Hand-over after the visit to the workshop-kit lender

The customer lends machines to schools, clubs and market stalls, and repairs them at its own bench. It wants a portable desktop laser engraver for wood, leather and card, with two driven axes and 5 W of blue diode light. It would take 4,000 a year.

What it must do:
- Engrave a field of 250 x 220 mm at 100 mm/s, with 10 N in hand on each axis for dirt and dragging leads.
- Draw lines no wider than 0.15 mm, and keep the field square within 0.3 mm.
- Take boards up to 350 mm wide and 40 mm thick, pushed in from the front and as long as the user likes. Focus is set by hand, without tools.
- Carry the customer's other laser modules, up to 0.375 kg.
- Start a job without a computer, with the display in the hand if wanted. Jobs also come by memory card, USB-B cable or radio.
- Stop beam and motion with one push.

Limits:
- 3.5 kg without the adapter, since pupils carry it.
- 520 x 480 mm of bench, loose cables aside.
- The customer's adapters stay: 12 V, 5 A, plug 5.5 x 2.1 mm. Ordinary work should draw 36 W.
- Indoor rooms up to 30 °C, with smoke and fine dust.

The customer pays for every repair. A belt, a motor or the laser should be changed within half an hour with hex keys and a screwdriver. Machines come back dirty and knocked, so wearing parts must be cheap and easy to reach.

They will pay about 190 euros each, which leaves us 120 euros for parts and assembly. Rooms are supervised and goggles are issued.

---

**One rail and a free arm**

The boards decide the layout. They come in from the front at any length, so nothing may stand across the front of the field. A portal on two side rails would hold its beam at both ends and sag less. It also needs three profiles, a carriage at each end of the beam and a third on it, and a cross member to keep the sides parallel. At 120 euros and 3.5 kg I prefer one rail on two feet, with a carriage whose arm has a free front end. That takes two profiles and seven wheels.

The price of this is the overhang. The beam reaches 289 mm in front of the rail's middle. I estimate the head at 0.15 kg and my module at 0.32 kg, and I put the full 0.375 kg payload on top of them as margin. That is 0.845 kg, or 2.4 N m about the rail. The arm's own weight brings it to 2.7 N m.

The arm is a 20 x 20 mm profile in 6063, with a second moment of about 6,900 mm⁴. From the front clamping screw to the beam is 267 mm, so it sags 8.3 N x 267³ / (3 x 69,000 x 6,900) = 0.11 mm. The light cone narrows from about 2.6 mm over 50 mm, so this widens the line by only 0.006 mm. A deeper arm would add weight where it hurts most.

Feet as short as the rail is wide would tip. The frame's 1.4 kg would act 20 mm behind the front edge and give 0.3 N m, and the Y motor adds little. So each foot, cut from 4 mm plate, has a long toe with its front pad centred 203 mm ahead of the rail's middle. The loaded head then overhangs the pads by only 86 mm, or 0.7 N m, while the frame alone holds it down with more than 2 N m.

**Wheels, and keeping the arm square**

Ball rails would be stiffer, but two of them eat the cost aim and dislike smoke. I use turned acetal wheels in the profiles' own vee slots, four on the rail and three on the arm. Each has two 625 bearings, and one side of each set stands on eccentrics that take up play. The contacts lie 38 mm apart across the rail, so 2.7 N m puts 35 N along each axle. With the weight's share and the beam's offset I reckon with 45 N. These bearings take about 95 N that way, a quarter of their static rating of 380 N. A worn wheel is a cheap spare.

Squareness can't be left to screws. The arm's slot nuts have 0.4 mm of room in their slot, and over the 29 mm between the outer screws that becomes 3 mm across the 220 mm field. Two 4 mm dowels, 49 mm apart, are tight in the carriage plate and have 0.02 mm of play in the arm. That gives 0.02 / 49 x 220 = 0.09 mm. The three screws only clamp.

**Driving both axes**

Screws would be slow and would need covers against dust. I take 6 mm toothed belts with 20-tooth pulleys, 40 mm a turn, so 100 mm/s is only 150 rpm and no reducer is needed. The NEMA 17 motor has about 0.16 N m left at speed, which is 25 N on a pitch radius of 6.37 mm. About 1.6 kg moves along the rail. At 3 m/s² it asks 4.8 N, and with the 10 N reserve 15 N. The arm's axis moves less and has the same motor. Holding force is 44 N. For the idler's mounting I take both belt runs at that force, about 90 N.

The X motor stays at the rail's left end, so the carriage doesn't haul it. The Y motor could sit at the arm's tip, but its 0.225 kg would add 0.76 N m there. It hangs behind the rail instead.

The belts' ends carry crimped ferrules that hook into keyholes, so the repair bench changes a belt without glue or special clamps. Tension is set by sliding the motor's bracket and strap on X, and the idler plate on Y.

**A module that lifts out**

The customer swaps modules, so the module hangs by two dovetail ribs in an 80 mm channel. One knob clamps it, and its tip runs in a groove whose ends limit the focus travel to 46 mm. Three turns back the tip out of the groove and the module lifts away.

The diode takes 3.6 A at 5 V, which is 18 W: 5 W leave as light and 13 W as heat. A copper barrel carries the heat into a finned extrusion under a 40 mm fan. I estimate 1.6 to 1.8 K/W with paste at every joint, a rise of 21 to 23 K, so up to 58 °C in a 35 °C room. A thermistor cuts the diode at 60 °C. A 15 mm collimator and a 50 mm lens turn the emitter's 0.035 mm into 0.035 x 50 / 15 = 0.12 mm.

**Making 4,000 a year**

Rail, arm, slide, housing, hood and heat sink are 6063 extrusions, because their slots, ribs and fins then cost nothing per piece. The plates and folded parts are laser-cut: 5052 for feet, carriage and head, and steel for the folded bracket, lower plate and control box. That avoids press tools. Cover, end cap and screen shells are ABS mouldings, since their shapes repay a tool at this volume. They get draft and even walls. Barrel, posts and threaded rings are turned. Motors, bearings, belts, eccentrics, optics, fan, switches and connectors are bought.

**Leads, assembly and repair**

The control box sits on the left foot, and the screen parks on it by magnets with a coiled cable. The harness passes a 15 mm hole in the foot, wide enough for the plugs one by one, and a split grommet closes round it. It hangs in a slack loop behind the rail to the carriage, as a chain would cost more. A plastic pane in the steel box lets the radio out. The stop button breaks the 12 V feed of motors and laser, and as both driven axes are level, nothing falls. With a plain power button anyone could switch the laser on, so a key switch breaks the whole 12 V feed, and its key comes out only when it is off.

Module, carriage with arm and head, and control box are built separately. The X motor and its strap go on the rail, then carriage, idler and belt. The feet are screwed on at a flat table, and the leads, box and module follow. For repair, the end cap comes off with one screw and the carriage cover with two. One of those two lies above the Y motor's plug, which has to be pulled first.

**Against the hand-over note**

- Field: 272 x 223 mm between stops. X is met with 22 mm to spare, Y only on paper, with 3 mm. The Y home switch's lever is touched 2.7 mm before the stop, and the front stop shifts with the belt's tension. The point where the switch trips is to be tested, and the arm lengthened if 220 mm isn't left.
- Speed and 10 N: met by calculation, 25 N at 100 mm/s.
- Line width: 0.12 mm calculated, to be tested.
- Squareness: the dowels allow 0.09 mm; wheels, belts and the places of the dowel and axle holes add to it. Those holes need a tolerance, and the field is to be tested.
- Boards: missed in part. A board of 350 x 40 mm fits under the whole field, and focus reaches 44 mm of thickness, by hand. But the X motor hangs to 19 mm above the table at the left, and the slack harness behind the rail to about 16 mm. A long, thick board has to pass to the right of the motor. The rail is 420 mm long for this and leaves 359 mm free there; with 400 mm it would be 339 mm, 11 mm too little. But the harness must be lifted over such a board. It needs a support that keeps it clear of a 40 mm board at every carriage position. How the support is fixed, and how the slack lies on it when the carriage is at the left, have to be worked out and tried.
- 5 W of light, and rooms of 30 °C: to be tested, as the heat path is an estimate.
- Module of 0.375 kg: met for tipping and for the arm's own bending. The give of the wheels, and the arm's twist under a beam 48 mm to its side, are to be tested. Whether the customer's modules fit the channel and the laser's plug isn't shown; their drawings have to be asked for.
- Use without a computer, card, USB and radio: the hardware is there, and all four are to be tested with the firmware. A metal table will shorten the radio's range.
- Stop: met, as one push opens the 12 V feed of both motors and the laser.
- Mass: about 2.7 kg by estimate, without the beam's screen and the harness's support. 0.8 kg is left for both, to be checked by weighing.
- Bench space: 481 x 424 mm. That leaves 39 mm of width and 56 mm of depth for the beam's screen and the harness's support, to be checked once both are drawn.
- Supply: 3 A or 36 W in ordinary work by estimate, with nothing to spare. It has to be measured, and the motors' current lowered if it is more. Both motors at full current bring it to 4 A, still within the adapter.
- Half-hour repairs: to be tested, also for worn wheels. Those on the rail need the cover off, an 8 mm spanner for the nuts and a 10 mm one for the eccentrics.
- 120 euros: not costed. Parts and assembly must be priced for 4,000 a year. Slot wheels, extrusions, plain belts and laser-cut plates serve it.

Some weak spots stay open. The motors count steps without encoders, so a knock in mid-job spoils the piece; the customer must say whether that will do. The slots are open to dust, so wipers for the wheels have to be worked out. The laser's lead has only 9 mm to spare at the arm's far end and must get longer. The driver's peaks may reach the diode's limit of 3.8 A, so the first boards need a current probe, and a lower setting if they do. The beam is screened only by the module's shroud, there is no door interlock, and no lamp warns that the laser has power. I can't leave that to supervision: before any machine goes out, the laser's 12 V feed needs a connector for a room's door interlock and a warning lamp that can be seen through the goggles, and the work needs a screen of filtering acrylic, with dark flaps that hang down to board and table where long boards pass. For the connector, a place in the full control box, its lead and a bridging plug for rooms without a door switch have to be worked out; for the lamp, its place and lead; for the screen, a mounting that clears the arm and the head over their whole travel. The screen will add weight and cost. The model lacks the wheels' wipers, the harness's support, the interlock connector, the warning lamp and the screen with its flaps.

design.py (build123d, millimetres) builds the pieces and their assembly, and ends with product, the parts list, where each made piece names the folder of its shop programs. Its other words: bodies: what moves as one, the first standing still; joins: how the copies of a body hold; joints: a tree, each at 0 in the pose drawn; after: joints that move first; holds_by: the pair that keeps a setting, or hand, or load; stops: copies that meet at the end of a range; couples: gears, screws, belts and cables; followers: pushed along until they touch; cables: drawn only; order: each copy with the way it comes from, and how far; show: about six seconds of the product at work; comes_out: pulls right out; yearly: how many are made in a year; spec: the ratings, loads, sizes and flows of such a product; drives: what moves each axis; tools: tool points with their payload. Part 1 of 3:

FILE: design.py
"""Portable cantilever diode laser engraver: a rail on two feet, a carriage with a free arm, and a 5 W module."""

import functools
import math

from build123d import *


# ---------------------------------------------------------------- sizes
ARM_X, HEAD_Y, MODULE_Z = 330, -108, 3

CLEAR = {2: 2.4, 3: 3.4, 4: 4.5, 5: 5.5}
CLOSE_M3 = 3.2
SINK = {3: 6.8, 4: 9}  # ISO 10642 heads
LEAD_IN, EDGE_BREAK, PLUG_GRIP = 0.4, 0.3, 0.02
SHUT_DRAFT, INSIDE_R = 3, 1  # mouldings: the lean of an opening's edge, and the round inside a shell's corners

# Series 20 V-slot
SLOT_MOUTH, SLOT_THROAT, SLOT_LIP, SLOT_W, SLOT_DEEP, SLOT_FLOOR = 9.4, 6.2, 2, 11, 6.5, 5
PROFILE_R, FILLET = 1.5, 0.5
PROFILE_WALL, PROFILE_CORE, BELT_THROAT = 1.6, 7, 8.6  # the Y belt's ends leave the arm by the wider throat

# Rail
RAIL_L, RAIL_W, RAIL_H, RAIL_TOP = 420, 40, 20, 93
RAIL_Z, RAIL_UNDER = RAIL_TOP - RAIL_H / 2, RAIL_TOP - RAIL_H
PORT_Y, PORT_D, PORT_TAP = 10, 4.2, 14
RAIL_LINE_Y, RAIL_LINE = 16, 0.3
UNDER_SLOT_W, UNDER_SLOT_DEEP = 10.4, 9

# Feet; their screws are tightened on a flat table, with each foot's top flush with the rail's
FOOT_T, PAD_T, PAD_L, PAD_H = 4, 1, 20, 7
TOE_Y, HEEL_Y, BROW_Y, NAPE_Y, REAR_Y, KNEE_Z = -230, -143, -54, 40, 67, 45
RIGHT_LEG_Y, LEFT_LEG_Y = -30, -70
PAD_YS = (-203, 52)
HARNESS_Y, HARNESS_Z, HARNESS_D, BUNDLE_D, TIE_EYE_Y, TIE_EYE_D = 49, 31, 15, 10, 61, 3
GROMMET_BORE, GROMMET_D, GROMMET_LIP, GROMMET_SLIT, HARNESS_BEND, HARNESS_TURN_X = 11, 17, 1.5, 0.3, 10.5, -2

# NEMA 17 stepper; GT2 belt and 20-tooth pulleys
MOTOR_W, MOTOR_L, MOTOR_PITCH, MOTOR_PILOT, SHAFT_D, SHAFT_FLAT = 42.3, 34, 31, 22, 5, 2
SHAFT_L, FLAT_L = 24, 15
MOTOR_HOLES = [(x * MOTOR_PITCH / 2, y * MOTOR_PITCH / 2) for x in (-1, 1) for y in (-1, 1)]
MOTOR_SOCKET_Z, MOTOR_SOCKET_OUT = -30.5, 6
BELT_PITCH, BELT_W, BELT_TOOTH, BELT_BACK, TEETH = 2, 6, 0.75, 0.63, 20
PULLEY_R, PULLEY_FACE, PULLEY_D, PULLEY_HUB, GRUB_Z = 6.11, 7.2, 16, 7.5, -7.4
IDLER_D, IDLER_W, IDLER_FACE, IDLER_CORE_D = 18, 8.6, 7, 5.5
MM_A_TURN = TEETH * BELT_PITCH
TAIL_T, TAIL_LAP, TAIL_RUN, TAIL_PLAY, FERRULE_SIZE, FERRULE_L = 1.2, 0.3, 5, 0.05, (3.2, 8), 5
BELT_BEARS = PULLEY_R + BELT_BACK + TAIL_LAP + TAIL_PLAY  # where a belt's back turns out of its run
KEYHOLE_SEAT, KEYHOLE_NECK, KEYHOLE_WINDOW = (2, 6.6), (1.5, 5), (4, 8.6)

# X drive
X_MOTOR_X, X_MOTOR_Z, X_BELT_Z, X_IDLER_X = 38.5, 53, 60.5, 404
BRACKET_T, BRACKET_R, BRACKET_FLOOR = 2, 1.5, 43
STRAP_W, STRAP_ROOF, STRAP_LEG, STRAP_R, STRAP_PLAY, REAR_LEG, STRAP_LINE_Y = 30, 2, 2.5, 3, 0.4, 22, 15
STRAP_SLOT, STRAP_SET = (10, 5.5), -1.5  # bracket and strap slide under their screws to tension the belt
STRAP_X = (STRAP_W - BRACKET_FLOOR) / 2
POST_D = 10

# V-wheels on two 625 bearings
WHEEL_D, WHEEL_W, WHEEL_OFF, WHEEL_WEB_D = 24, 10.2, 10, 14
WHEEL_PRELOAD = 0.05  # the eccentrics press the tyres so far into the slots
WHEEL_CROWN = SLOT_MOUTH - WHEEL_D + 2 * (WHEEL_OFF + WHEEL_PRELOAD)
BEARING_D, BEARING_W, BEARING_PRESS, SHIM_T, SHIM_D = 16, 5, 0.08, 1, 8
WHEEL_STACK = BEARING_W + SHIM_T / 2
SPACER_L, AXLE_HOLE, ECCENTRIC, ECCENTRIC_HOLE = 6, 5.2, 0.8, 7.2
PLATE_OFF = WHEEL_STACK + SPACER_L

# X carriage
X_WHEEL_X, X_WHEEL_Y = 34, RAIL_W / 2 + WHEEL_OFF
X_WHEELS = [(x * X_WHEEL_X, y * X_WHEEL_Y) for y in (1, -1) for x in (-1, 1)]
CARRIAGE_T, CARRIAGE_LOBE, CARRIAGE_REAR, Y_MOTOR_Y = 4, 7.5, 64, 43
CARRIAGE_Z = RAIL_Z + PLATE_OFF
ARM_SCREW_YS, FIXED_AXLE_HOLE = (-22, -7.5, 7), 5.1
DOWEL_YS, DOWEL_D, DOWEL_L, DOWEL_FIT = (-32, 17), 4, 16, 0.02  # tight in the plate and sliding in the arm, they set Y square to X
LOWER_T, LOWER_R, LOWER_LOBE, LOWER_WAIST, LOWER_NOSE, LOWER_STOP = 2, 1.5, 8, 20, -46, 34
LOWER_Z = RAIL_Z - PLATE_OFF
TIE_TAB, TIE_HOLE = (38, 49, 52), (43.5, 47)
BELT_TAB_X, BELT_TAB_W, BELT_TAB_DROP, BELT_TAB_ENDS = 13, 22, 21.5, 6
BELT_TAB_BACK = round(BELT_BEARS + LOWER_T, 1)
LEAD_D, LEAD_EYE, LEAD_EYE_Z = 3.5, (3, 2), -19.3  # a tie holds the laser's lead below the belt
X_SWITCH, Y_SWITCH = (-41.7, -15.3), (-19, -15.7)
SWITCH_SIZE, SWITCH_HOLES = (12.8, 6.5, 5.8), [(-3.25, 1.7), (3.25, 1.7)]
LEVER_PIVOT, LEVER_STEM, LEVER_TIP, LEVER_W, LEVER_T, LEVER_SWING = (-5.2, -2.2), 1.7, (12.4, -4.8), 4, 0.3, 15

# Cover: corners of its skirt and of its crown, right half, from the rear to the front
COVER_Z, COVER_H, COVER_WALL, CROWN_R, CROWN_Y = 96, 32, 2, 450, 5
SKIRT = [(-30, 69), (30, 69), (38, 61), (54, 15), (53, 1), (44, -44), (-44, -44)]
CROWN = [(26, 52, 28.5), (26, 52, 28.5), (26, 52, 28.5), (41, 9, 30), (41, 9, 30), (32, -36, 29)]
NOTCH_W, NOTCH_Y = 40, -27
COVER_SCREWS, COVER_PEGS = [(-30, 45), (30, 45)], [(-27, -10), (27, -10)]
PEG_D, PEG_T, COVER_BOSS_D = 5, 1.2, 6

# Arm, idler plate and end cap
ARM_W, ARM_L, ARM_REAR = 20, 348, 21
ARM_UNDER = CARRIAGE_Z + CARRIAGE_T
ARM_Z = ARM_UNDER + ARM_W / 2
Y_IDLER_Y, IDLER_PLATE_T, IDLER_PLATE_W, IDLER_PLATE_L, IDLER_SCREW_YS = -343, 2, 19.6, 41, (23, 35)
CAP_W, CAP_REAR, CAP_WALL, CAP_ROOF, CAP_DRAFT, CAP_EDGE = 23.8, 20, 1.6, 1.6, 0.6, 0.8
CAP_Z = ARM_UNDER - IDLER_PLATE_T
CAP_H = IDLER_PLATE_T + ARM_W + 0.2 + CAP_ROOF
CAP_SCREW_Y, CAP_BOSS_D, CAP_PILOT_L, CAP_SOCKET_D, CAP_SOCKET_BORE = 12.3, 4.6, 9, 8, 5.7
CAP_SOCKET_Z = ARM_Z + IDLER_W / 2 + 1 - CAP_Z

# Head plate and slide; heights from the arm's middle, but SLIDE_Z from the table
HEAD_T, HEAD_WHEEL_Y, HEAD_LOBE, HEAD_WAIST, HEAD_NECK = 3, 26.5, 8.5, 24, 8.5
HEAD_WHEEL_Z = ARM_W / 2 + WHEEL_OFF
HEAD_WHEELS = [(-HEAD_WHEEL_Y, HEAD_WHEEL_Z), (HEAD_WHEEL_Y, HEAD_WHEEL_Z), (0, -HEAD_WHEEL_Z)]
FINGER_L, FINGER_Z, FINGER_H, HEAD_BELT_Y, HEAD_EYE_Z, HEAD_EYE_D = 46, -44, 7, 19, 7, 8
HEAD_BACK = PLATE_OFF + HEAD_T
GUIDE_SIZE, GUIDE_TENON, GUIDE_R = (4.3, 7), (1.6, 6.4, 2.8), 1
SLIDE_SCREWS = [(-7.5, 23), (7.5, 23), (0, -36)]
SLIDE_W, SLIDE_T, SLIDE_WEB, SLIDE_L, SLIDE_Z = 36, 5.5, 2.4, 80, 65
SLIDE_SPINE_W, SLIDE_SPINE_T, SLIDE_SPACER = 24, 3.5, 3
SLIDE_SUNK, KEY_HOLE_D = 0.6, 4
SPARE_HOLE_Y, SPARE_HOLE_ZS = 9, (-24, -34)
DOVETAIL_W, DOVETAIL_H, DOVETAIL_ANGLE, DOVETAIL_RIB, DOVETAIL_FROM, DOVETAIL_PLAY = 30, 3, 60, 2, 40, 0.05
DOVETAIL_LEAD_IN = (2.6, 5)  # across and along each rib's lower end
STOP_GROOVE_W, STOP_GROOVE_DEEP, FOCUS = 4.4, 1.5, (-2, 44)

# Laser module
MODULE_W, MODULE_WALL, MODULE_R, HOUSING_H, BEAM_X = 42, 1.5, 1.5, 107, -48
MODULE_IN = MODULE_W - 2 * MODULE_WALL
BACK_WALL, CORNER_IN, CORE_LIP = 2.5, 13, (1, 1.5)  # the wall behind the dovetail bears the knob's pull
# Heat sink. With thermal paste at the diode's seat, round the barrel and on the spine, 13 W meet about 1.6 K/W: 58 C in a room of 35
SHROUD_H, CORE_TOP, CORE_PLAY, CORE_SCREW_ZS = 42, 97, 0.2, (66, 84)
SPINE_GAP = 0.7  # at the spine's free end, for the scatter of both extrusions
CORE_FACE = MODULE_W / 2 - BACK_WALL
RING_D, BORE_D, SPINE_T, RIB_T, FIN_T = 20, 16, 7, 1.8, 1.2
FINS = [(67.5, 20), (82.5, 18.5), (97.5, 18.5), (112.5, 20)]  # angles and tips
NOZZLE_PORT, PORT_BOSS_D, M3_CORE, PORT_M3_TAP = 11, 6, 2.5, 9
FAN_W, FAN_H, FAN_PITCH, FAN_R, FAN_SEAT, FAN_SUNK = 40, 10, 32, 4, 40.4, 8  # 40 mm fan; it is also the hood's spigot
FAN_Z = HOUSING_H - FAN_SUNK
STACK_HOLES = [(x * FAN_PITCH / 2, y * FAN_PITCH / 2) for x in (-1, 1) for y in (-1, 1)]
NOZZLE_HOLES = [(x * NOZZLE_PORT, y * NOZZLE_PORT) for x in (-1, 1) for y in (-1, 1)]
# The leads of diode and thermistor pass the fan in a duct inside the rear rib
DUCT_Y, DUCT_W, DUCT_WALL, DUCT_Z, DUCT_FROM, DUCT_R, NOTCH_DEEP, NOTCH_FROM = 6.5, 4.6, 0.9, 92, 90, 3, 6, 2
KNOB_Z, KNOB_D, KNOB_STUD, KNOB_PITCH = 93, 24, 50, 0.7
GUARD_D, GUARD_BORE, GUARD_L, GUARD_HOLE, GUARD_END = 5, 4.2, 27, 5.1, -9  # a tube keeps the leads off the knob's stud
BARREL_GRUB_Z = 60
OPENING_W, OPENING_H, OPENING_R = 33, 28, 3
WINDOW_W, WINDOW_H, WINDOW_T, WINDOW_R, WINDOW_PLAY, WINDOW_LIP, WINDOW_GRUB_Z = 36, 30, 2, 5, 0.3, 0.9, 15
WINDOW_NOTCH = (1.2, 2.4)  # the window hangs on the grub screw's tip
WINDOW_GRUB_X = WINDOW_LIP + (WINDOW_T + WINDOW_PLAY - MODULE_W) / 2
HOOD_H, HOOD_SEAM, HOOD_SLOT, HOOD_SLOT_Z = 30, 0.3, (29, 8), 12
HOOD_Z = HOUSING_H + HOOD_SEAM
TOP_T, TOP_W, TOP_R, TOP_PLAY, TOP_FREE = 2, 40.1, 2, 0.15, 0.5  # the plate lies on its pillars alone
BOARD_T, PILLAR_L, PILLAR_FLATS, STUD_L, STUD_IN_PILLAR = 1.6, 8, 5, 40, 4
DRIVER_W, DRIVER_POCKET, DRIVER_Z = 38, 39.6, HOOD_Z + HOOD_H - TOP_T - PILLAR_L - BOARD_T
COOLER_AT, COOLER_W, COOLER_H, COOLER_FINS = (-5, -11), 14, 8, 7
LASER_SOCKET, DIODE_SOCKET, FAN_SOCKET, SENSOR_SOCKET = (-14, 0), (13.5, 5), (-5.5, 14.5), (5.5, 14.5)
# Barrel for a 9 mm TO-5 diode and two M9 x 0.5 lens cells
BARREL_L, BARREL_D, BARREL_FLANGE_D, BARREL_FLANGE = 40, 15.96, 18, 3
BARREL_Z = SHROUD_H - BARREL_FLANGE
LENS_THREAD, LENS_PITCH, LENS_TAP, BEAM_BORE = 9, 0.5, 19, 7
DIODE_D, DIODE_T, DIODE_PLAY, DIODE_SEAT, DIODE_SEAT_DEEP, EMITTER = 9, 1.5, 0.05, 32, 1.2, 2.5
RETAINER_THREAD, RETAINER_PITCH, RETAINER_BORE, RETAINER_NOSE, RETAINER_TAP = 12, 0.5, 5, (8.6, 1.5), 5.8
RETAINER_L = BARREL_L - DIODE_SEAT - DIODE_T
SPANNER_HOLES, SPANNER_D, SPANNER_DEEP = [(-4.1, 0), (4.1, 0)], 1.5, 3.5
THERMISTOR_D, THERMISTOR_L = 1.4, 3
LENS_CORE_L = LENS_TAP + 2
# The emitter lies in the collimator's focus and the work in the lens's: its width of 0.035 becomes a spot of 0.12
COLLIMATOR_F, LENS_F, LENS_D, LENS_T, LENS_CLEAR, GLASS_INDEX = 15, 50, 6.35, 2, 5.5, 1.53
COLLIMATOR_L, COLLIMATOR_FLAT, LENS_L, LENS_FLAT, GLASS_D, GLASS_T = 6, 5, 14, 11.5, 8.3, 1.5
COLLIMATOR_Z = round(BARREL_Z + DIODE_SEAT - EMITTER - COLLIMATOR_F + LENS_T / GLASS_INDEX - COLLIMATOR_FLAT, 1)
LENS_Z = round(LENS_F - LENS_T / GLASS_INDEX + GLASS_T * (1 - 1 / GLASS_INDEX) - MODULE_Z - LENS_FLAT, 1)
GLASS_CAP_D, GLASS_CAP_L, GLASS_CAP_LEDGE, GLASS_CAP_TAP, GLASS_CAP_HOLE = 12, 6, 1, 4.2, 6
NOZZLE_D, NOZZLE_TIP_D, NOZZLE_L, NOZZLE_WALL, NOZZLE_EAR = 25, 10, 24, 1.5, 7

# Control box; its own x runs to the rear, y up and z toward the foot
BOX_L, BOX_H, BOX_D, BOX_T, BOX_R, BOX_Y, BOX_Z, BOX_GAP = 112, 74, 33, 1, 1, -12, 39, 0.2
BOX_TAB_W, BOX_TAB_L, BOX_SCREW_IN, BOX_TAB_YS, CLINCH_HOLE = 10, 12.5, 7, (-21, 21), 4.2
BOX_SCREWS = [(x * (BOX_L / 2 - BOX_SCREW_IN), y) for x in (-1, 1) for y in BOX_TAB_YS]
STOP_BUTTON, KEY_SWITCH, RESET_BUTTON = (41, 18), (-21, 21.5), (-42, 23)
VENT_W, VENT_PITCH, VENT_TOP, FRONT_VENT, REAR_VENT = 2, 5, 28, (19, 28), (8, 26)
HARNESS_NOTCH_W, HARNESS_NOTCH_Z, GROMMET_NOTCH_W = 10, 6.5, 16
STANDOFF_L = 5
BOARD_FACE = STANDOFF_L + BOARD_T
# Main board and the places of its sockets
MAIN_L, MAIN_H, MAIN_AT = 84, 70, (-12.5, 0.5)
MAIN_HOLES = [(37, 29.5), (37, -30), (-37, -30), (-37, 7)]
JACK_X, USB_X, CARD_X, LINK_Y = 25.5, 10, -13.5, 21.5
MOUTH_Y, LINK_MOUTH_X = MAIN_H / 2 + 0.4, -MAIN_L / 2 - 0.4
CARD_AT, CARD_SLOT = (CARD_X, MOUTH_Y - 1), (11.6, 1.3)
JACK_SIZE, USB_SIZE, CARD_SIZE, HDMI_SIZE, JACK_AXIS = (9, 14.4, 11), (12, 16.4, 11), (12, 11.4, 1.6), (15, 11, 6.2), 6.5
VH_PITCH, VH_ROW, VH_POST, VH_POST_H, VH_PLUG_H = 3.96, 0.55, 1.14, 10.9, 16.5
VH_DEEP, VH_BASE, VH_WALL_T, VH_WALL_H, VH_HOLE = 6.8, 3.2, 1.7, 9.4, 1.7
XH_PITCH, XH_H, XH_PLUG_H = 2.5, 7, 10
PH_PITCH, PH_H, PH_PLUG_H = 2, 6, 8
# On each board, a socket that carries 12 V takes no other lead's plug: the whole supply passes the larger JST VH, and signals are on the smaller JST PH
VH4_AT = {"power": (21.7, 9.2)}
VH2_AT = {"stop": (36, 19.5)}
XH4_AT = {"x motor": (-17, -30), "y motor": (1, -30)}
XH3_AT = {"laser": (35, -11)}
PH2_AT = {"x home": (24, -29), "y home": (35, -20), "reset": (-33, -5)}
RADIO_SOCKET = (-10, 15.5, 3.2)  # the controller's U.FL
# The antenna looks out of the steel box through a plastic pane in its underside, half a wave long
RADIO_OPENING, RADIO_Z, PANE_LAP, PANE_T, PANE_R, ANTENNA_SIZE = (62, 16), 19, 3, 1, 2, (40, 8, 0.3)

# Touchscreen; its own x runs to the front, y up and z away from the box
SCREEN_Y, SCREEN_Z, SCREEN_T, SCREEN_SEAM, SCREEN_WALL, SCREEN_BEVEL, SCREEN_DRAFT = -7, 45, 17, 7, 2, 4, 1.5
SCREEN_QUARTER = [(58.5, 4), (61, 8), (61, 28), (49, 40), (36, 40), (31, 37.5), (19, 37.5), (14, 40)]
SCREEN_L, SCREEN_H = 2 * SCREEN_QUARTER[1][0], 2 * SCREEN_QUARTER[-1][1]
GATE_RELIEF = (8, 0.6)  # in the lower edge
VIEW_SIZE, DISPLAY_SIZE, LIP_H = (74, 49), (85, 55, 3.4), 1.2
SCREEN_SCREWS = [(x * 47, y * 30) for x in (-1, 1) for y in (-1, 1)]
MAGNETS = [(x * 30, y * 18) for x in (-1, 1) for y in (-1, 1)]
MAGNET_D, MAGNET_T, SCREEN_SCREW_Z = 10, 2, 6
SCREEN_BOARD, SCREEN_BOARD_CORNER, SCREEN_BOARD_Z = (112, 69), 6, 9.4
SCREEN_LINK = (58.8, 17)
FLEX_SLOT_X, FLEX_SLOT, FLEX_SOCKET_X = -38, (18, 2), -32

# Travel between the hard stops
X_RANGE = (X_MOTOR_X + STRAP_X + STRAP_W / 2 - LOWER_NOSE - ARM_X, X_IDLER_X - POST_D / 2 - LOWER_STOP - ARM_X)
CAP_TO_WHEEL = math.sqrt((WHEEL_D / 2) ** 2 - (ARM_Z + HEAD_WHEEL_Z - CAP_Z - CAP_H) ** 2) - CAP_H * math.tan(math.radians(SHUT_DRAFT))
Y_RANGE = (round(Y_IDLER_Y + CAP_REAR + CAP_TO_WHEEL + HEAD_WHEEL_Y - HEAD_Y, 2), -LOWER_WAIST - FINGER_L - HEAD_Y)

UP, DOWN, RIGHT, LEFT, REAR, FRONT = (0, 0, 1), (0, 0, -1), (1, 0, 0), (-1, 0, 0), (0, 1, 0), (0, -1, 0)
ON_FLOOR = (Align.CENTER, Align.CENTER, Align.MIN)
HANGING = (Align.CENTER, Align.CENTER, Align.MAX)


# ---------------------------------------------------------------- sketch helpers
def outline(corners):
    """A polygon; a third number on a corner is its radius."""
    points = [c[:2] for c in corners]
    clockwise = sum(a[0] * b[1] - a[1] * b[0] for a, b in zip(points, points[1:] + points[:1])) < 0
    with BuildSketch(mode=Mode.PRIVATE) as shape:
        Polygon(*(points[::-1] if clockwise else points), align=None)
        for x, y, *radius in corners:
            if radius:
                fillet(shape.vertices().sort_by_distance((x, y, 0))[0], radius[0])
    return shape.sketch


def both_sides(half):
    """Corners of the right half, followed by their mirror images."""
    return [*half, *((-x, *rest) for x, *rest in reversed(half))]


def half_section(corners):
    """Corners (radius, height), ready to revolve about Z."""
    return Plane.XZ * outline(corners)


def span(x0, x1, y0, y1):
    return outline([(x0, y0), (x1, y0), (x1, y1), (x0, y1)])


def facing(origin, z_dir, x_dir=None):
    return Location(Plane(origin, x_dir=x_dir, z_dir=z_dir))


def v_slot(closed=False, throat=SLOT_THROAT):
    """A slot whose face lies on y = 0 and which goes in toward -y; closed, it is a channel under a plain wall."""
    room = [(SLOT_W / 2, -SLOT_LIP, FILLET), (SLOT_W / 2, (SLOT_W - SLOT_FLOOR) / 2 - SLOT_DEEP, FILLET), (SLOT_FLOOR / 2, -SLOT_DEEP, FILLET)]
    mouth = [(SLOT_MOUTH / 2, 0), (throat / 2, (throat - SLOT_MOUTH) / 2), (throat / 2, -SLOT_LIP)]
    return outline(both_sides(room if closed else mouth + room))


def keyhole(seat_end=KEYHOLE_SEAT[0] / 2):
    """A belt's end sits at the origin and pulls toward +x. Its ferrule passes the window, and the belt is twisted through the neck."""
    neck_end = -KEYHOLE_SEAT[0] / 2
    window_end = neck_end - KEYHOLE_NECK[0]
    with BuildSketch(mode=Mode.PRIVATE) as hole:
        for start, end, height in ((neck_end, seat_end, KEYHOLE_SEAT[1]), (window_end, neck_end, KEYHOLE_NECK[1]), (window_end - KEYHOLE_WINDOW[0], window_end, KEYHOLE_WINDOW[1])):
            add(span(start, end, -height / 2, height / 2))
    return hole.sketch


# ---------------------------------------------------------------- rail and feet
def rail_section():
    skin, core = RAIL_H / 2 - PROFILE_WALL, PROFILE_CORE / 2
    outer_void = [(PORT_Y + 2.5, core, FILLET), (PORT_Y + 6, core + 3.5, FILLET), (PORT_Y + 6, skin, FILLET)]
    slot_top, slot_side = UNDER_SLOT_DEEP - RAIL_H / 2, UNDER_SLOT_W / 2
    with BuildSketch(mode=Mode.PRIVATE) as section:
        RectangleRounded(RAIL_W, RAIL_H, PROFILE_R)
        for side in (-1, 1):
            add(Pos(side * RAIL_W / 2, 0) * Rot(Z=-90 * side) * v_slot(), mode=Mode.SUBTRACT)
            with Locations((side * PORT_Y, 0)):
                Circle(PORT_D / 2, mode=Mode.SUBTRACT)
            with Locations((side * RAIL_LINE_Y, RAIL_H / 2)):
                RegularPolygon(RAIL_LINE, 4, mode=Mode.SUBTRACT)
            low_void = [*outer_void, (slot_side + PROFILE_WALL, skin, FILLET), (slot_side + PROFILE_WALL, core, FILLET)]
            add(outline([(side * x, -y, r) for x, y, r in low_void]), mode=Mode.SUBTRACT)
        add(outline(both_sides([(PORT_Y - 5.4, slot_top + PROFILE_WALL, FILLET), (PORT_Y - 2.5, core, FILLET), *outer_void])), mode=Mode.SUBTRACT)
        lip = SLOT_LIP - RAIL_H / 2
        add(outline(both_sides([(SLOT_THROAT / 2, -RAIL_H / 2), (SLOT_THROAT / 2, lip), (slot_side, lip, FILLET), (slot_side, slot_top, FILLET)])), mode=Mode.SUBTRACT)
    return section.sketch


def make_rail():
    with BuildPart() as rail:
        extrude(Plane.YZ * rail_section(), RAIL_L, dir=RIGHT)
        for start in (0, RAIL_L - PORT_TAP):
            with BuildSketch(Plane.YZ.offset(start)), Locations((-PORT_Y, 0), (PORT_Y, 0)):
                Circle(5 / 2)
            extrude(amount=PORT_TAP, mode=Mode.SUBTRACT)
    return rail.part


def foot_outline(leg_y):
    slope = (RAIL_TOP - PAD_T) / (BROW_Y - TOE_Y)
    with BuildSketch(mode=Mode.PRIVATE) as foot:
        add(outline([(TOE_Y, PAD_T, 2.5), (HEEL_Y, PAD_T, 5), (leg_y, PAD_T + slope * (leg_y - HEEL_Y), 3), (leg_y, PAD_T, 4),
                     (REAR_Y, PAD_T, 3), (REAR_Y, KNEE_Z, 10), (NAPE_Y, RAIL_TOP, 8), (BROW_Y, RAIL_TOP, 15)]))
        with Locations((-PORT_Y, RAIL_Z), (PORT_Y, RAIL_Z)):
            Circle(AXLE_HOLE / 2, mode=Mode.SUBTRACT)
    return foot.sketch


def make_right_foot():
    with BuildPart() as foot:
        extrude(foot_outline(RIGHT_LEG_Y), FOOT_T, dir=UP)
    return foot.part


def make_left_foot():
    with BuildPart() as foot:
        with BuildSketch():
            add(foot_outline(LEFT_LEG_Y))
            with Locations((BOX_Y, BOX_Z)), Locations(*BOX_SCREWS):
                Circle(CLEAR[3] / 2, mode=Mode.SUBTRACT)
            with Locations((HARNESS_Y, HARNESS_Z)):
                Circle(HARNESS_D / 2, mode=Mode.SUBTRACT)
            with Locations((TIE_EYE_Y, HARNESS_Z)):
                Circle(TIE_EYE_D / 2, mode=Mode.SUBTRACT)
        extrude(amount=FOOT_T)
    return foot.part


def pad_section():
    return outline(both_sides([(FOOT_T / 2 + PAD_T, 0, FILLET), (FOOT_T / 2 + PAD_T, PAD_H), (FOOT_T / 2, PAD_H), (FOOT_T / 2, PAD_T)]))


def pad_side():
    """Both open ends lean"""
    return Plane.XZ * outline(both_sides([(PAD_L / 2 - PAD_H * math.tan(math.radians(SHUT_DRAFT)), 0), (PAD_L / 2, PAD_H)]))


def make_foot_pad():
    with BuildPart() as pad:
        extrude(Plane.YZ * pad_section(), PAD_L, dir=RIGHT, both=True)
        extrude(pad_side(), FOOT_T, dir=REAR, both=True, mode=Mode.INTERSECT)
    return pad.part


# ---------------------------------------------------------------- X drive
def strap_slot():
    with BuildSketch(Plane.XZ, mode=Mode.PRIVATE) as slot, Locations((STRAP_X, RAIL_Z - X_MOTOR_Z)):
        SlotOverall(*STRAP_SLOT)
    return slot.sketch


def make_motor_bracket():
    """A floor for the motor (NEMA 17 face), and a leg that lies between rail and strap and ends under the strap's roof"""
    t, r = BRACKET_T, BRACKET_R
    side, roof, half = RAIL_W / 2, RAIL_TOP - X_MOTOR_Z, BRACKET_FLOOR / 2
    edge = STRAP_W - half
    leg = outline([(0, 0), (-side - t, 0, r + t), (-side - t, roof), (-side, roof), (-side, t, r), (0, t)])
    with BuildPart() as bracket:
        extrude(Plane.YZ.offset(-half) * leg, STRAP_W, dir=RIGHT)
        extrude(outline([(-half, r - side + 1), (edge + t, r - side + 1), (edge + t, -half, 1), (half, -half, 3), (half, half, 3), (-half, half, 3)]), t, dir=UP)
        with BuildSketch():
            Circle(MOTOR_PILOT / 2 + 0.15)
            with Locations(*MOTOR_HOLES):
                Circle(CLEAR[3] / 2)
        extrude(amount=t, mode=Mode.SUBTRACT)
        extrude(strap_slot(), RAIL_W, dir=FRONT, mode=Mode.SUBTRACT)
    return bracket.part


STRAP_FRONT, STRAP_REAR = RAIL_W / 2 + BRACKET_T + STRAP_LEG, RAIL_W / 2 + STRAP_PLAY + STRAP_LEG


def strap_section():
    """Heights from the motor's face."""
    roof, front, rear = RAIL_TOP - X_MOTOR_Z, STRAP_LEG - STRAP_FRONT, STRAP_REAR - STRAP_LEG
    top, heel = roof + STRAP_ROOF, roof - REAR_LEG
    with BuildSketch(mode=Mode.PRIVATE) as section:
        add(outline([(front, 0, FILLET), (-STRAP_FRONT, 0, PROFILE_R), (-STRAP_FRONT, top, STRAP_R), (STRAP_REAR, top, STRAP_R), (STRAP_REAR, heel, FILLET),
                     (rear, heel, FILLET), (rear, roof, PROFILE_R), (front, roof)]))
        with Locations((front + FILLET, roof)):  # relief for the bracket's edge
            Circle(FILLET, mode=Mode.SUBTRACT)
        with Locations((-STRAP_LINE_Y, top), (STRAP_LINE_Y, top)):
            RegularPolygon(RAIL_LINE, 4, mode=Mode.SUBTRACT)
    return section.sketch


def make_motor_strap():
    """Straddles rail and bracket, once the motor is screwed on."""
    with BuildPart() as strap:
        extrude(Plane.YZ.offset(STRAP_X - STRAP_W / 2) * strap_section(), STRAP_W, dir=RIGHT)
        extrude(strap_slot(), RAIL_W, dir=FRONT, both=True, mode=Mode.SUBTRACT)
    return strap.part


def post_nose(d):
    return [(d / 2, 0), (d / 2, -0.5), (POST_D / 2, -2)]


def post(length, bore, nose_d):
    """Its nose bears on a bearing's inner ring only."""
    with BuildPart() as piece:
        revolve(half_section([(bore / 2, length), *((r, length + z) for r, z in post_nose(nose_d)), (POST_D / 2, 0), (bore / 2, 0)]), Axis.Z)
        chamfer(piece.edges().filter_by(GeomType.CIRCLE).group_by(SortBy.RADIUS)[0], EDGE_BREAK)
    return piece.part


X_POST_L, Y_POST_L = RAIL_UNDER - X_BELT_Z - IDLER_W / 2, (ARM_W - IDLER_W) / 2


def make_x_idler_post():
    return post(X_POST_L, CLOSE_M3, IDLER_CORE_D)


def make_y_idler_post():
    return post(Y_POST_L, CLOSE_M3, IDLER_CORE_D)


# ---------------------------------------------------------------- wheels
def make_wheel_tyre():
    """90 degree vee for the slots; seats for two 625 bearings."""
    r, seat, face, crown = WHEEL_D / 2, (BEARING_D - BEARING_PRESS) / 2, WHEEL_W / 2, WHEEL_CROWN / 2
    half = [(WHEEL_WEB_D / 2, SHIM_T / 2), (seat, SHIM_T / 2), (seat, face - LEAD_IN), (seat + LEAD_IN, face), (r - face + crown, face), (r, crown)]
    with BuildPart() as tyre:
        revolve(half_section([*half, *((x, -z) for x, z in reversed(half))]), Axis.Z)
    return tyre.part


def make_wheel_spacer():
    return post(SPACER_L, AXLE_HOLE, SHIM_D)


# ---------------------------------------------------------------- X carriage
def make_carriage_plate():
    side, front = X_WHEEL_X + CARRIAGE_LOBE, -X_WHEEL_Y - CARRIAGE_LOBE
    with BuildPart() as plate:
        with BuildSketch():
            add(outline(both_sides([(side, front, CARRIAGE_LOBE), (side, X_WHEEL_Y + 4, 8), (31, CARRIAGE_REAR - 6, 4), (24, CARRIAGE_REAR, 4)])))
            with Locations((0, Y_MOTOR_Y)):  # NEMA 17 face
                Circle(MOTOR_PILOT / 2 + 0.15, mode=Mode.SUBTRACT)
                with Locations(*MOTOR_HOLES):
                    Circle(CLEAR[3] / 2, mode=Mode.SUBTRACT)
            with Locations(*X_WHEELS[:2], *COVER_PEGS):
                Circle(FIXED_AXLE_HOLE / 2, mode=Mode.SUBTRACT)
            with Locations(*((0, y) for y in DOWEL_YS)):
                Circle((DOWEL_D - DOWEL_FIT) / 2, mode=Mode.SUBTRACT)
            with Locations(*COVER_SCREWS):
                Circle(CLEAR[3] / 2, mode=Mode.SUBTRACT)
        extrude(amount=CARRIAGE_T)
        with Locations(*(Plane((0, y, 0), z_dir=DOWN) for y in ARM_SCREW_YS)):
            CounterSinkHole(CLEAR[4] / 2, SINK[4] / 2, counter_sink_angle=90)
        with Locations(*(Plane((x + ECCENTRIC, y, 0), z_dir=DOWN) for x, y in X_WHEELS[2:])):
            CounterSinkHole(ECCENTRIC_HOLE / 2, ECCENTRIC_HOLE / 2 + LEAD_IN, counter_sink_angle=90)
    return plate.part


X_SWITCH_AT, Y_SWITCH_AT = Pos(*X_SWITCH) * Rot(Z=-90), Pos(*Y_SWITCH)
SWITCH_SCREWS = [tuple((at * Pos(*hole)).position)[:2] for at in (X_SWITCH_AT, Y_SWITCH_AT) for hole in SWITCH_HOLES]
BELT_TAB_ROOT = LOWER_T + LOWER_R - BELT_TAB_BACK


def make_lower_plate():
    """Ties the wheel bolts under the rail; carries the belt's ends, both home switches and the harness. Its top is z = 0."""
    t, r, waist, root, back = LOWER_T, LOWER_R, LOWER_WAIST, BELT_TAB_ROOT, BELT_TAB_BACK
    out, inner, end = X_WHEEL_X + LOWER_LOBE, X_WHEEL_X - LOWER_LOBE, X_WHEEL_Y + LOWER_LOBE
    tab0, tab1 = BELT_TAB_X - BELT_TAB_W / 2, BELT_TAB_X + BELT_TAB_W / 2
    corners = [(-out, -end, 7), (-inner, -end, 7), (-inner, -waist, 2), (tab0 - t, -waist, 1), (tab0 - t, root + 2, 0.9), (tab0, root + 2, 0.9), (tab0, root),
               (tab1, root), (tab1, root + 2, 0.9), (inner, root + 2, 0.9), (inner, -end, 7), (out, -end, 7), (out, -waist, 4), (LOWER_STOP, -12, 4),
               (LOWER_STOP, 12, 4), (TIE_TAB[1], 27, 4), (TIE_TAB[1], TIE_TAB[2], 1.5), (TIE_TAB[0], TIE_TAB[2], 1.5), (TIE_TAB[0], end, 1), (inner, end, 7),
               (inner, waist, 2), (-inner, waist, 2), (-inner, end, 7), (-out, end, 7), (-out, -10, 1), (LOWER_NOSE, -14, 1), (LOWER_NOSE, -24, 1), (-out, -24, 1)]
    tab = outline([(root + 1, 0), (-back, 0, r + t), (-back, -BELT_TAB_DROP), (t - back, -BELT_TAB_DROP), (t - back, -t, r), (root + 1, -t)])
    with BuildPart() as plate:
        with BuildSketch():
            add(outline(corners))
            with Locations(*X_WHEELS[:2]):
                Circle(AXLE_HOLE / 2, mode=Mode.SUBTRACT)
            with Locations(*X_WHEELS[2:]):  # room for the eccentrics' throw
                Circle(AXLE_HOLE / 2 + ECCENTRIC, mode=Mode.SUBTRACT)
            with Locations(TIE_HOLE):
                Circle(CLEAR[3] / 2, mode=Mode.SUBTRACT)
            with Locations(*SWITCH_SCREWS):
                Circle(2 / 2, mode=Mode.SUBTRACT)
        extrude(amount=-t)
        extrude(Plane.YZ.offset(tab0) * tab, BELT_TAB_W, dir=RIGHT)
        with BuildSketch(Plane.XZ.offset(back)):
            for turn in (0, 180):
                add(Pos(BELT_TAB_X, X_BELT_Z - LOWER_Z) * Rot(Z=turn) * Pos(BELT_TAB_ENDS, 0) * keyhole())
            with Locations((BELT_TAB_X, LEAD_EYE_Z)):
                Rectangle(*LEAD_EYE, align=(Align.CENTER, Align.MIN))
        extrude(amount=-t, mode=Mode.SUBTRACT)
    return plate.part


@functools.cache
def cover_body(inset=0):
    """Flat facets under a shallow crown, with a notch for the head's wheels."""
    with BuildPart(mode=Mode.PRIVATE) as body:
        with Locations((0, CROWN_Y, COVER_H - CROWN_R)):
            Sphere(CROWN_R - inset, rotation=(90, 0, 0))
        Box(160, 160, 2 * COVER_H, align=ON_FLOOR, mode=Mode.INTERSECT)
        for a, b, top in zip(SKIRT, SKIRT[1:], CROWN):
            normal = (Vector(top) - Vector(a)).cross(Vector(b) - Vector(a)).normalized()
            for side in (1, -1) if a[0] != -b[0] else (1,):
                way = Vector(side * normal.X, normal.Y, normal.Z)
                split(bisect_by=Plane(Vector(side * a[0], a[1]) - way * inset, z_dir=way), keep=Keep.BOTTOM)
        notch = span(-NOTCH_W / 2 - inset, NOTCH_W / 2 + inset, 2 * NOTCH_Y, NOTCH_Y + inset)
        extrude(notch, COVER_H + 1, dir=UP, taper=-SHUT_DRAFT, mode=Mode.SUBTRACT)
    return body.part


def shell_room(body):
    """The room inside a shell that is open below, with its corners rounded."""
    with BuildPart(mode=Mode.PRIVATE) as room:
        add(body)
        fillet(room.edges() - room.faces().sort_by(Axis.Z)[0].edges(), INSIDE_R)
    return room.part


def make_cover():
    seat = ARM_UNDER - COVER_Z
    with BuildPart() as bosses:
        with BuildSketch(Plane.XY.offset(seat)):
            with Locations(*COVER_SCREWS):
                Circle(COVER_BOSS_D / 2)
        extrude(amount=COVER_H, taper=-0.6)
        for turn in (0, 90):  # crossed ribs stand on the plate and end in pegs
            with BuildSketch(Plane.XY.offset(seat)), Locations(*COVER_PEGS):
                Rectangle(8, PEG_T, rotation=turn)
            extrude(amount=COVER_H, taper=-0.5)
        add(cover_body(COVER_WALL / 2), mode=Mode.INTERSECT)
    with BuildPart() as cover:
        add(cover_body())
        add(shell_room(cover_body(COVER_WALL)), mode=Mode.SUBTRACT)
        # The notch's walls stand on the carriage plate and arch over the arm
        extrude(span(-NOTCH_W / 2 - 4, NOTCH_W / 2 + 4, -X_WHEEL_Y - CARRIAGE_LOBE - 0.5, 0), seat, dir=UP, taper=SHUT_DRAFT, mode=Mode.SUBTRACT)
        arch = outline(both_sides([(ARM_W / 2 + 1, 0), (ARM_W / 2 + 0.4, seat + ARM_W + 0.4, 1)]))
        extrude(Plane.XZ.offset(-NOTCH_Y) * arch, 6, dir=REAR, both=True, mode=Mode.SUBTRACT)
        add(bosses.part)
        for turn in (0, 90):
            with BuildSketch(Plane.XY.offset(seat)), Locations(*COVER_PEGS):
                Rectangle(PEG_D - 0.2, PEG_T, rotation=turn)
            extrude(amount=-seat, taper=1)
        with Locations(*COVER_SCREWS):
            Cone(1.25, 1.1, seat + 15.5, align=ON_FLOOR, mode=Mode.SUBTRACT)
    return cover.part


# ---------------------------------------------------------------- arm
def arm_section():
    with BuildSketch(mode=Mode.PRIVATE) as section:
        RectangleRounded(ARM_W, ARM_W, PROFILE_R)
        for turn in (0, 90, 180, 270):  # the right side is closed over the belt's return
            add(Rot(Z=turn) * Pos(0, ARM_W / 2) * v_slot(turn == 270, BELT_THROAT if turn == 90 else SLOT_THROAT), mode=Mode.SUBTRACT)
    return section.sketch


def make_arm():
    with BuildPart() as arm:
        extrude(Plane.XZ * arm_section(), ARM_L, dir=FRONT)
        with Locations(*((0, y - ARM_REAR) for y in DOWEL_YS)):
            Hole((DOWEL_D + DOWEL_FIT) / 2)
    return arm.part


def make_idler_plate():
    """Slides on the arm's lower slot to tension the Y belt."""
    r = IDLER_PLATE_W / 2
    with BuildPart() as plate:
        with BuildSketch():
            Circle(r)
            add(outline(both_sides([(r, 0), (r, IDLER_PLATE_L, 3)])))
            Circle(CLOSE_M3 / 2, mode=Mode.SUBTRACT)
            with Locations((0, CAP_SCREW_Y)):
                Circle(CLEAR[2] / 2, mode=Mode.SUBTRACT)
            with Locations(*((0, y) for y in IDLER_SCREW_YS)):
                Circle(CLEAR[4] / 2, mode=Mode.SUBTRACT)
        extrude(amount=IDLER_PLATE_T)
    return plate.part


def cap_body(inset=0, rear=CAP_REAR, height=CAP_H):
    def plan(z):
        r = CAP_W / 2 - inset - z * math.tan(math.radians(CAP_DRAFT))
        mouth = rear - z * math.tan(math.radians(SHUT_DRAFT))  # the open end leans
        with BuildSketch(Plane.XY.offset(z), mode=Mode.PRIVATE) as level:
            with BuildLine():
                Polyline((r, 0), (r, mouth), (-r, mouth), (-r, 0))
                ThreePointArc((-r, 0), (0, -r), (r, 0))
            make_face()
        return level.sketch

    with BuildPart(mode=Mode.PRIVATE) as body:
        loft([plan(0), plan(height)], ruled=True)
        fillet(body.edges().group_by(Axis.Z)[-1].sort_by(Axis.Y)[:-1], FILLET if inset else CAP_EDGE)
    return body.part


def make_end_cap():
    """Goes on last, over the idler and its belt."""
    roof = CAP_H - CAP_ROOF
    with BuildPart() as cap:
        add(cap_body())
        add(cap_body(CAP_WALL, CAP_REAR + 1, roof), mode=Mode.SUBTRACT)
        with Locations((0, 0, CAP_SOCKET_Z)):  # sits over the axle's head, which takes the knock of the head's wheel
            Cone(CAP_SOCKET_D / 2, CAP_SOCKET_D / 2 + 0.1, roof - CAP_SOCKET_Z, align=ON_FLOOR)
            Cone(CAP_SOCKET_BORE / 2, CAP_SOCKET_BORE / 2 - 0.1, roof - CAP_SOCKET_Z, align=ON_FLOOR, mode=Mode.SUBTRACT)
        with Locations((0, CAP_SCREW_Y, IDLER_PLATE_T)):
            Cone(CAP_BOSS_D / 2, CAP_BOSS_D / 2 + 0.2, roof - IDLER_PLATE_T, align=ON_FLOOR)
            Cone(0.9, 0.8, CAP_PILOT_L, align=ON_FLOOR, mode=Mode.SUBTRACT)
    return cap.part


# ---------------------------------------------------------------- head
def make_head_plate():
    """Its own x runs along the arm to the rear; the finger strikes the Y switch."""
    side, top = HEAD_WHEEL_Y + HEAD_LOBE, HEAD_WHEEL_Z + HEAD_LOBE + 1
    shoulder = [(HEAD_NECK, -17, 4), (HEAD_WAIST, -7, 4), (HEAD_WAIST, 6, 6), (side, HEAD_WHEEL_Z - 5, HEAD_LOBE), (side, top, HEAD_LOBE)]
    finger = [(-HEAD_NECK, FINGER_Z, 7), (FINGER_L, FINGER_Z, 0.5), (FINGER_L, FINGER_Z + FINGER_H, 0.5), (HEAD_NECK, FINGER_Z + FINGER_H, 2)]
    with BuildPart() as plate:
        with BuildSketch():
            add(outline(both_sides(shoulder) + finger))
            with Locations(*HEAD_WHEELS[:2]):
                Circle(AXLE_HOLE / 2, mode=Mode.SUBTRACT)
            with Locations(*SLIDE_SCREWS):
                Circle(CLEAR[3] / 2, mode=Mode.SUBTRACT)
            for turn in (0, 180):  # each seat also takes a guide's tenon
                add(Rot(Z=turn) * Pos(HEAD_BELT_Y, 0) * keyhole(TAIL_T / 2 + GUIDE_TENON[0] + 2 * TAIL_PLAY), mode=Mode.SUBTRACT)
            with Locations((0, HEAD_EYE_Z)):
                Circle(HEAD_EYE_D / 2, mode=Mode.SUBTRACT)
        extrude(amount=HEAD_T)
        with Locations((ECCENTRIC, -HEAD_WHEEL_Z, HEAD_T)):
            CounterSinkHole(ECCENTRIC_HOLE / 2, ECCENTRIC_HOLE / 2 + LEAD_IN, counter_sink_angle=90)
    return plate.part


def make_belt_guide():
    """Stands on the head plate and reaches into the arm's slot, so that the belt runs in line with its pulleys. The belt's end lies against x = 0."""
    with BuildPart() as guide:
        with BuildSketch():
            Rectangle(*GUIDE_SIZE, align=(Align.MIN, Align.CENTER))
        extrude(amount=PLATE_OFF - BELT_BEARS, taper=1)
        fillet(guide.edges().group_by(Axis.Z)[-1].filter_by(Axis.Y), GUIDE_R)
        with BuildSketch():
            Rectangle(*GUIDE_TENON[:2], align=(Align.MIN, Align.CENTER))
        extrude(amount=-GUIDE_TENON[2], taper=1)
    return guide.part


def dovetail_y(out):
    """Half the dovetail's width, so far out from the module's face."""
    return DOVETAIL_W / 2 - (DOVETAIL_H - out) / math.tan(math.radians(DOVETAIL_ANGLE))


SLIDE_BACK = HEAD_BACK + SLIDE_SPACER + SLIDE_SPINE_T
SLIDE_GAP = -BEAM_X - MODULE_W / 2 - SLIDE_BACK
GROOVE_ZS = [MODULE_Z + KNOB_Z - SLIDE_Z + end + way * (STOP_GROOVE_W - 4) / 2 for end, way in zip(FOCUS, (1, -1))]
SLIDE_HOLES = [(y, ARM_Z + z - SLIDE_Z) for y, z in SLIDE_SCREWS]
KEY_HOLE_Z = ARM_Z - HEAD_WHEEL_Z - SLIDE_Z
SPARE_HOLES = {d: [(side * SPARE_HOLE_Y, ARM_Z + z - SLIDE_Z) for side in (-1, 1)] for d, z in zip((KEY_HOLE_D, CLEAR[3]), SPARE_HOLE_ZS)}


def slide_section():
    """The channel opens toward -x; behind x = 0 a spine bears the knob's thrust."""
    half = [(SLIDE_SPINE_W / 2, SLIDE_SPINE_T, FILLET), (SLIDE_SPINE_W / 2, 0, 1), (SLIDE_W / 2, 0, FILLET), (SLIDE_W / 2, -SLIDE_T, FILLET),
            (dovetail_y(SLIDE_GAP - SLIDE_T) + DOVETAIL_PLAY, -SLIDE_T, 0.3), (dovetail_y(SLIDE_GAP - SLIDE_WEB) + DOVETAIL_PLAY, -SLIDE_WEB, 0.3)]
    return outline([(x, y, r) for y, x, r in both_sides(half)])


def make_slide():
    with BuildPart() as slide:
        extrude(slide_section(), SLIDE_L, dir=UP)
        with Locations(*(Plane((-SLIDE_WEB, y, z), z_dir=LEFT) for y, z in SLIDE_HOLES)):
            CounterSinkHole(CLEAR[3] / 2, SINK[3] / 2 + SLIDE_SUNK, counter_sink_angle=90)
        with Locations(Plane((0, 0, KEY_HOLE_Z), z_dir=LEFT)):  # a hexagon key reaches the lower wheel's bolt
            Hole(KEY_HOLE_D / 2)
        for d, places in SPARE_HOLES.items():
            with Locations(*(Plane((0, y, z), z_dir=LEFT) for y, z in places)):
                Hole(d / 2)
        with BuildSketch(Plane.YZ.offset(-SLIDE_WEB)), Locations((0, sum(GROOVE_ZS) / 2)):  # the knob's tip runs here
            SlotCenterToCenter(GROOVE_ZS[1] - GROOVE_ZS[0], STOP_GROOVE_W, rotation=90)
        extrude(amount=STOP_GROOVE_DEEP, mode=Mode.SUBTRACT)
    return slide.part


# ---------------------------------------------------------------- laser module
RIB_IN, DUCT_RIB_IN = dovetail_y(0) - DOVETAIL_RIB, DUCT_Y - DUCT_W / 2 - DUCT_WALL
HOOD_REBATE, DRIVER_SUNK, POCKET_R = FAN_Z + FAN_H - HOOD_Z, HOOD_Z + HOOD_H - DRIVER_Z, (DRIVER_POCKET - FAN_PITCH) / 2


def tube_section(port_d):
    """A square tube with a screw port in each corner, open over 60 degrees."""
    wall, port = MODULE_IN / 2, FAN_PITCH / 2
    with BuildSketch(mode=Mode.PRIVATE) as section:
        RectangleRounded(MODULE_W, MODULE_W, MODULE_R)
        Rectangle(MODULE_IN, MODULE_IN, mode=Mode.SUBTRACT)
        for turn in (0, 90, 180, 270):
            add(Rot(Z=turn) * outline([(CORNER_IN, wall), (CORNER_IN, CORNER_IN, port - CORNER_IN), (wall, CORNER_IN), (wall, wall)]))
            add(Rot(Z=turn + 45) * span(0, port * math.sqrt(2), -port_d / 4, port_d / 4), mode=Mode.SUBTRACT)
        with Locations(*STACK_HOLES):
            Circle(port_d / 2, mode=Mode.SUBTRACT)
    return section.sketch

def housing_section():
    """The right wall has two lips for the heat sink's spine inside, and two dovetail ribs outside; the rear rib is wide enough for the duct."""
    face, lip, tip = MODULE_W / 2, SPINE_T / 2 + CORE_PLAY, MODULE_W / 2 + DOVETAIL_H
    with BuildSketch(mode=Mode.PRIVATE) as section:
        add(tube_section(M3_CORE))
        add(span(CORE_FACE, face, -CORNER_IN, CORNER_IN))
        for side, inner in ((-1, RIB_IN), (1, DUCT_RIB_IN)):
            add(outline([(CORE_FACE, side * lip), (CORE_FACE - CORE_LIP[0], side * lip, 0.4), (CORE_FACE - CORE_LIP[0], side * (lip + CORE_LIP[1]), 0.4), (CORE_FACE, side * (lip + CORE_LIP[1]))]))
            add(outline([(face, side * dovetail_y(0)), (tip, side * DOVETAIL_W / 2, 0.4), (tip, side * inner, 0.4), (face, side * inner)]))
    return section.sketch


def duct():
    """Seen from above; it is open toward the inside."""
    return outline([(CORE_FACE - DUCT_W, DUCT_Y - DUCT_W / 2, 2.1), *((MODULE_W / 2 + DOVETAIL_H - DUCT_WALL, DUCT_Y + side * DUCT_W / 2, 2.1) for side in (-1, 1)), (CORE_FACE - DUCT_W, DUCT_Y + DUCT_W / 2, 2.1)])


def make_laser_housing():
    face, groove_t, (across, along) = MODULE_W / 2, WINDOW_T + WINDOW_PLAY, DOVETAIL_LEAD_IN
    with BuildPart() as housing:
        extrude(housing_section(), HOUSING_H, dir=UP)
        with BuildSketch(Plane.YZ.offset(face)):  # the ribs begin above the shroud, with a lead-in, and the duct's width near the top
            add(outline(both_sides([(DOVETAIL_W / 2, 0), (DOVETAIL_W / 2, DOVETAIL_FROM + along), (DOVETAIL_W / 2 - across, DOVETAIL_FROM)])))
            add(outline([(0, 0), (RIB_IN, 0), (RIB_IN, DUCT_FROM, DUCT_R), (0, DUCT_FROM)]))
        extrude(amount=DOVETAIL_H, mode=Mode.SUBTRACT)
        with BuildSketch(Plane.XY.offset(FAN_Z)):  # fan seat
            RectangleRounded(FAN_SEAT, FAN_SEAT, FAN_R)
        extrude(amount=FAN_SUNK, mode=Mode.SUBTRACT)
        extrude(Plane.XY.offset(DUCT_Z) * duct(), HOUSING_H - DUCT_Z, dir=UP, mode=Mode.SUBTRACT)
        with Locations((0, 0, FAN_Z)), Locations(*STACK_HOLES):
            Cylinder(3 / 2, PORT_M3_TAP, align=HANGING, mode=Mode.SUBTRACT)
        # Window opening, and the groove that the window slides up
        opening = outline(both_sides([(OPENING_W / 2, -1), (OPENING_W / 2, OPENING_H, OPENING_R)]))
        extrude(Plane.YZ.offset(-face) * opening, WINDOW_LIP + groove_t, dir=RIGHT, mode=Mode.SUBTRACT)
        groove = outline(both_sides([(WINDOW_W / 2 + WINDOW_PLAY, -1), (WINDOW_W / 2 + WINDOW_PLAY, WINDOW_H + WINDOW_PLAY, WINDOW_R)]))
        extrude(Plane.YZ.offset(WINDOW_LIP - face) * groove, groove_t, dir=RIGHT, mode=Mode.SUBTRACT)
        with Locations(Plane((0, 0, KNOB_Z), z_dir=RIGHT)):
            Hole(CLEAR[4] / 2)
        with Locations(*(Plane((face, 0, z), z_dir=RIGHT) for z in CORE_SCREW_ZS)):
            Cylinder(CLOSE_M3 / 2, BACK_WALL, align=HANGING, mode=Mode.SUBTRACT)
        with Locations(Plane((WINDOW_GRUB_X, -face, WINDOW_GRUB_Z), z_dir=FRONT)):
            Cylinder(2 / 2, 4, align=HANGING, mode=Mode.SUBTRACT)
    return housing.part


def heat_sink_section(bore=BORE_D):
    """A finned ring on a spine, with four ribs that end in screw ports."""
    reach = NOZZLE_PORT * math.sqrt(2)
    with BuildSketch(mode=Mode.PRIVATE) as section:
        Circle(RING_D / 2)
        add(outline([(x, side * SPINE_T / 2, FILLET) for x, side in ((SPINE_GAP - MODULE_IN / 2, -1), (CORE_FACE, -1), (CORE_FACE, 1), (SPINE_GAP - MODULE_IN / 2, 1))]))
        for angle, tip in FINS:
            SlotOverall(2 * tip, FIN_T, rotation=angle)
        for angle in (45, 135):
            Rectangle(2 * reach, RIB_T, rotation=angle)
        fillet([v for v in section.vertices() if abs(math.hypot(v.X, v.Y) - RING_D / 2) < 0.01], FILLET)
        with Locations(*NOZZLE_HOLES):
            Circle(PORT_BOSS_D / 2)
            Circle(M3_CORE / 2, mode=Mode.SUBTRACT)
        for turn in (45, 135, 225, 315):
            add(Rot(Z=turn) * span(reach, reach + PORT_BOSS_D, -M3_CORE / 4, M3_CORE / 4), mode=Mode.SUBTRACT)
        Circle(bore / 2, mode=Mode.SUBTRACT)
    return section.sketch


def make_heat_sink():
    """Heights are the housing's. Its spine is screwed to the housing's right wall, and has the knob's thread."""
    with BuildPart() as sink:
        extrude(Plane.XY.offset(SHROUD_H) * heat_sink_section(), CORE_TOP - SHROUD_H, dir=UP)
        with Locations((0, 0, SHROUD_H)):
            Cone(BORE_D / 2 + LEAD_IN, BORE_D / 2, LEAD_IN, align=ON_FLOOR, mode=Mode.SUBTRACT)
            with Locations(*NOZZLE_HOLES):
                Cylinder(3 / 2, PORT_M3_TAP, align=ON_FLOOR, mode=Mode.SUBTRACT)
        with BuildSketch(Plane.YZ.offset(NOTCH_FROM)), Locations((DUCT_Y, CORE_TOP)):  # the leads' way to the duct
            SlotOverall(2 * NOTCH_DEEP, DUCT_W, rotation=90)
        extrude(amount=CORE_FACE, mode=Mode.SUBTRACT)
        with Locations(*(Plane((0, 0, z), z_dir=RIGHT) for z in (*CORE_SCREW_ZS, BARREL_GRUB_Z))):
            Cylinder(3 / 2, CORE_FACE, align=ON_FLOOR, mode=Mode.SUBTRACT)
        with Locations(Plane((GUARD_END, 0, KNOB_Z), z_dir=RIGHT)):
            Hole(4 / 2)
            Cylinder(GUARD_HOLE / 2, MODULE_W, align=ON_FLOOR, mode=Mode.SUBTRACT)
    return sink.part


def make_hood():
    """Its corners stand on the fan and carry the driver board."""
    with BuildPart() as hood:
        extrude(tube_section(CLEAR[3]), HOOD_H, dir=UP)
        for side, corner, start, depth in ((FAN_SEAT, FAN_R, 0, HOOD_REBATE), (DRIVER_POCKET, POCKET_R, HOOD_H, -DRIVER_SUNK), (TOP_W + 2 * TOP_PLAY, TOP_R, HOOD_H, -TOP_T - TOP_FREE)):
            with BuildSketch(Plane.XY.offset(start)):
                RectangleRounded(side, side, corner)
            extrude(amount=depth, mode=Mode.SUBTRACT)
        extrude(duct(), NOTCH_DEEP, dir=UP, mode=Mode.SUBTRACT)
        for way, across in ((FRONT, RIGHT), (LEFT, FRONT), (REAR, LEFT)):  # air inlets
            with BuildSketch(Plane((0, 0, HOOD_SLOT_Z), x_dir=across, z_dir=way).offset(MODULE_W / 2)):
                SlotOverall(*HOOD_SLOT)
            extrude(amount=-MODULE_WALL - FILLET, mode=Mode.SUBTRACT)
    return hood.part


def make_top_plate():
    with BuildPart() as plate:
        with BuildSketch():
            RectangleRounded(TOP_W, TOP_W, TOP_R)
            with Locations(*STACK_HOLES):
                Circle(CLEAR[3] / 2, mode=Mode.SUBTRACT)
            with Locations(LASER_SOCKET):
                RectangleRounded(6.5, 11, 1, mode=Mode.SUBTRACT)
        extrude(amount=TOP_T)
    return plate.part


def make_window():
    with BuildPart() as window:
        with BuildSketch():
            add(outline(both_sides([(WINDOW_W / 2, 0), (WINDOW_W / 2, WINDOW_H, WINDOW_R)])))
            with Locations((-WINDOW_W / 2, WINDOW_GRUB_Z)):
                RectangleRounded(2 * WINDOW_NOTCH[0], WINDOW_NOTCH[1], 0.2, mode=Mode.SUBTRACT)
        extrude(amount=WINDOW_T)
    return window.part


def nozzle_cone(inset=0):
    top, tip = NOZZLE_D / 2 - inset, NOZZLE_TIP_D / 2 - inset
    with BuildPart(mode=Mode.PRIVATE) as cone:
        Cone(tip, top, NOZZLE_L, align=HANGING)
    return cone.part


def make_air_nozzle():
    """Leads part of the fan's air down round the beam. Its rim is z = 0."""
    with BuildPart() as nozzle:
        with BuildSketch():
            Circle(NOZZLE_D / 2 + 1)
            for angle in (45, 135):
                SlotCenterToCenter(2 * NOZZLE_PORT * math.sqrt(2), NOZZLE_EAR, rotation=angle)
        extrude(amount=-NOZZLE_WALL)
        add(nozzle_cone())
        add(nozzle_cone(NOZZLE_WALL), mode=Mode.SUBTRACT)
        with Locations(*NOZZLE_HOLES):
            Hole(CLEAR[3] / 2)
    return nozzle.part
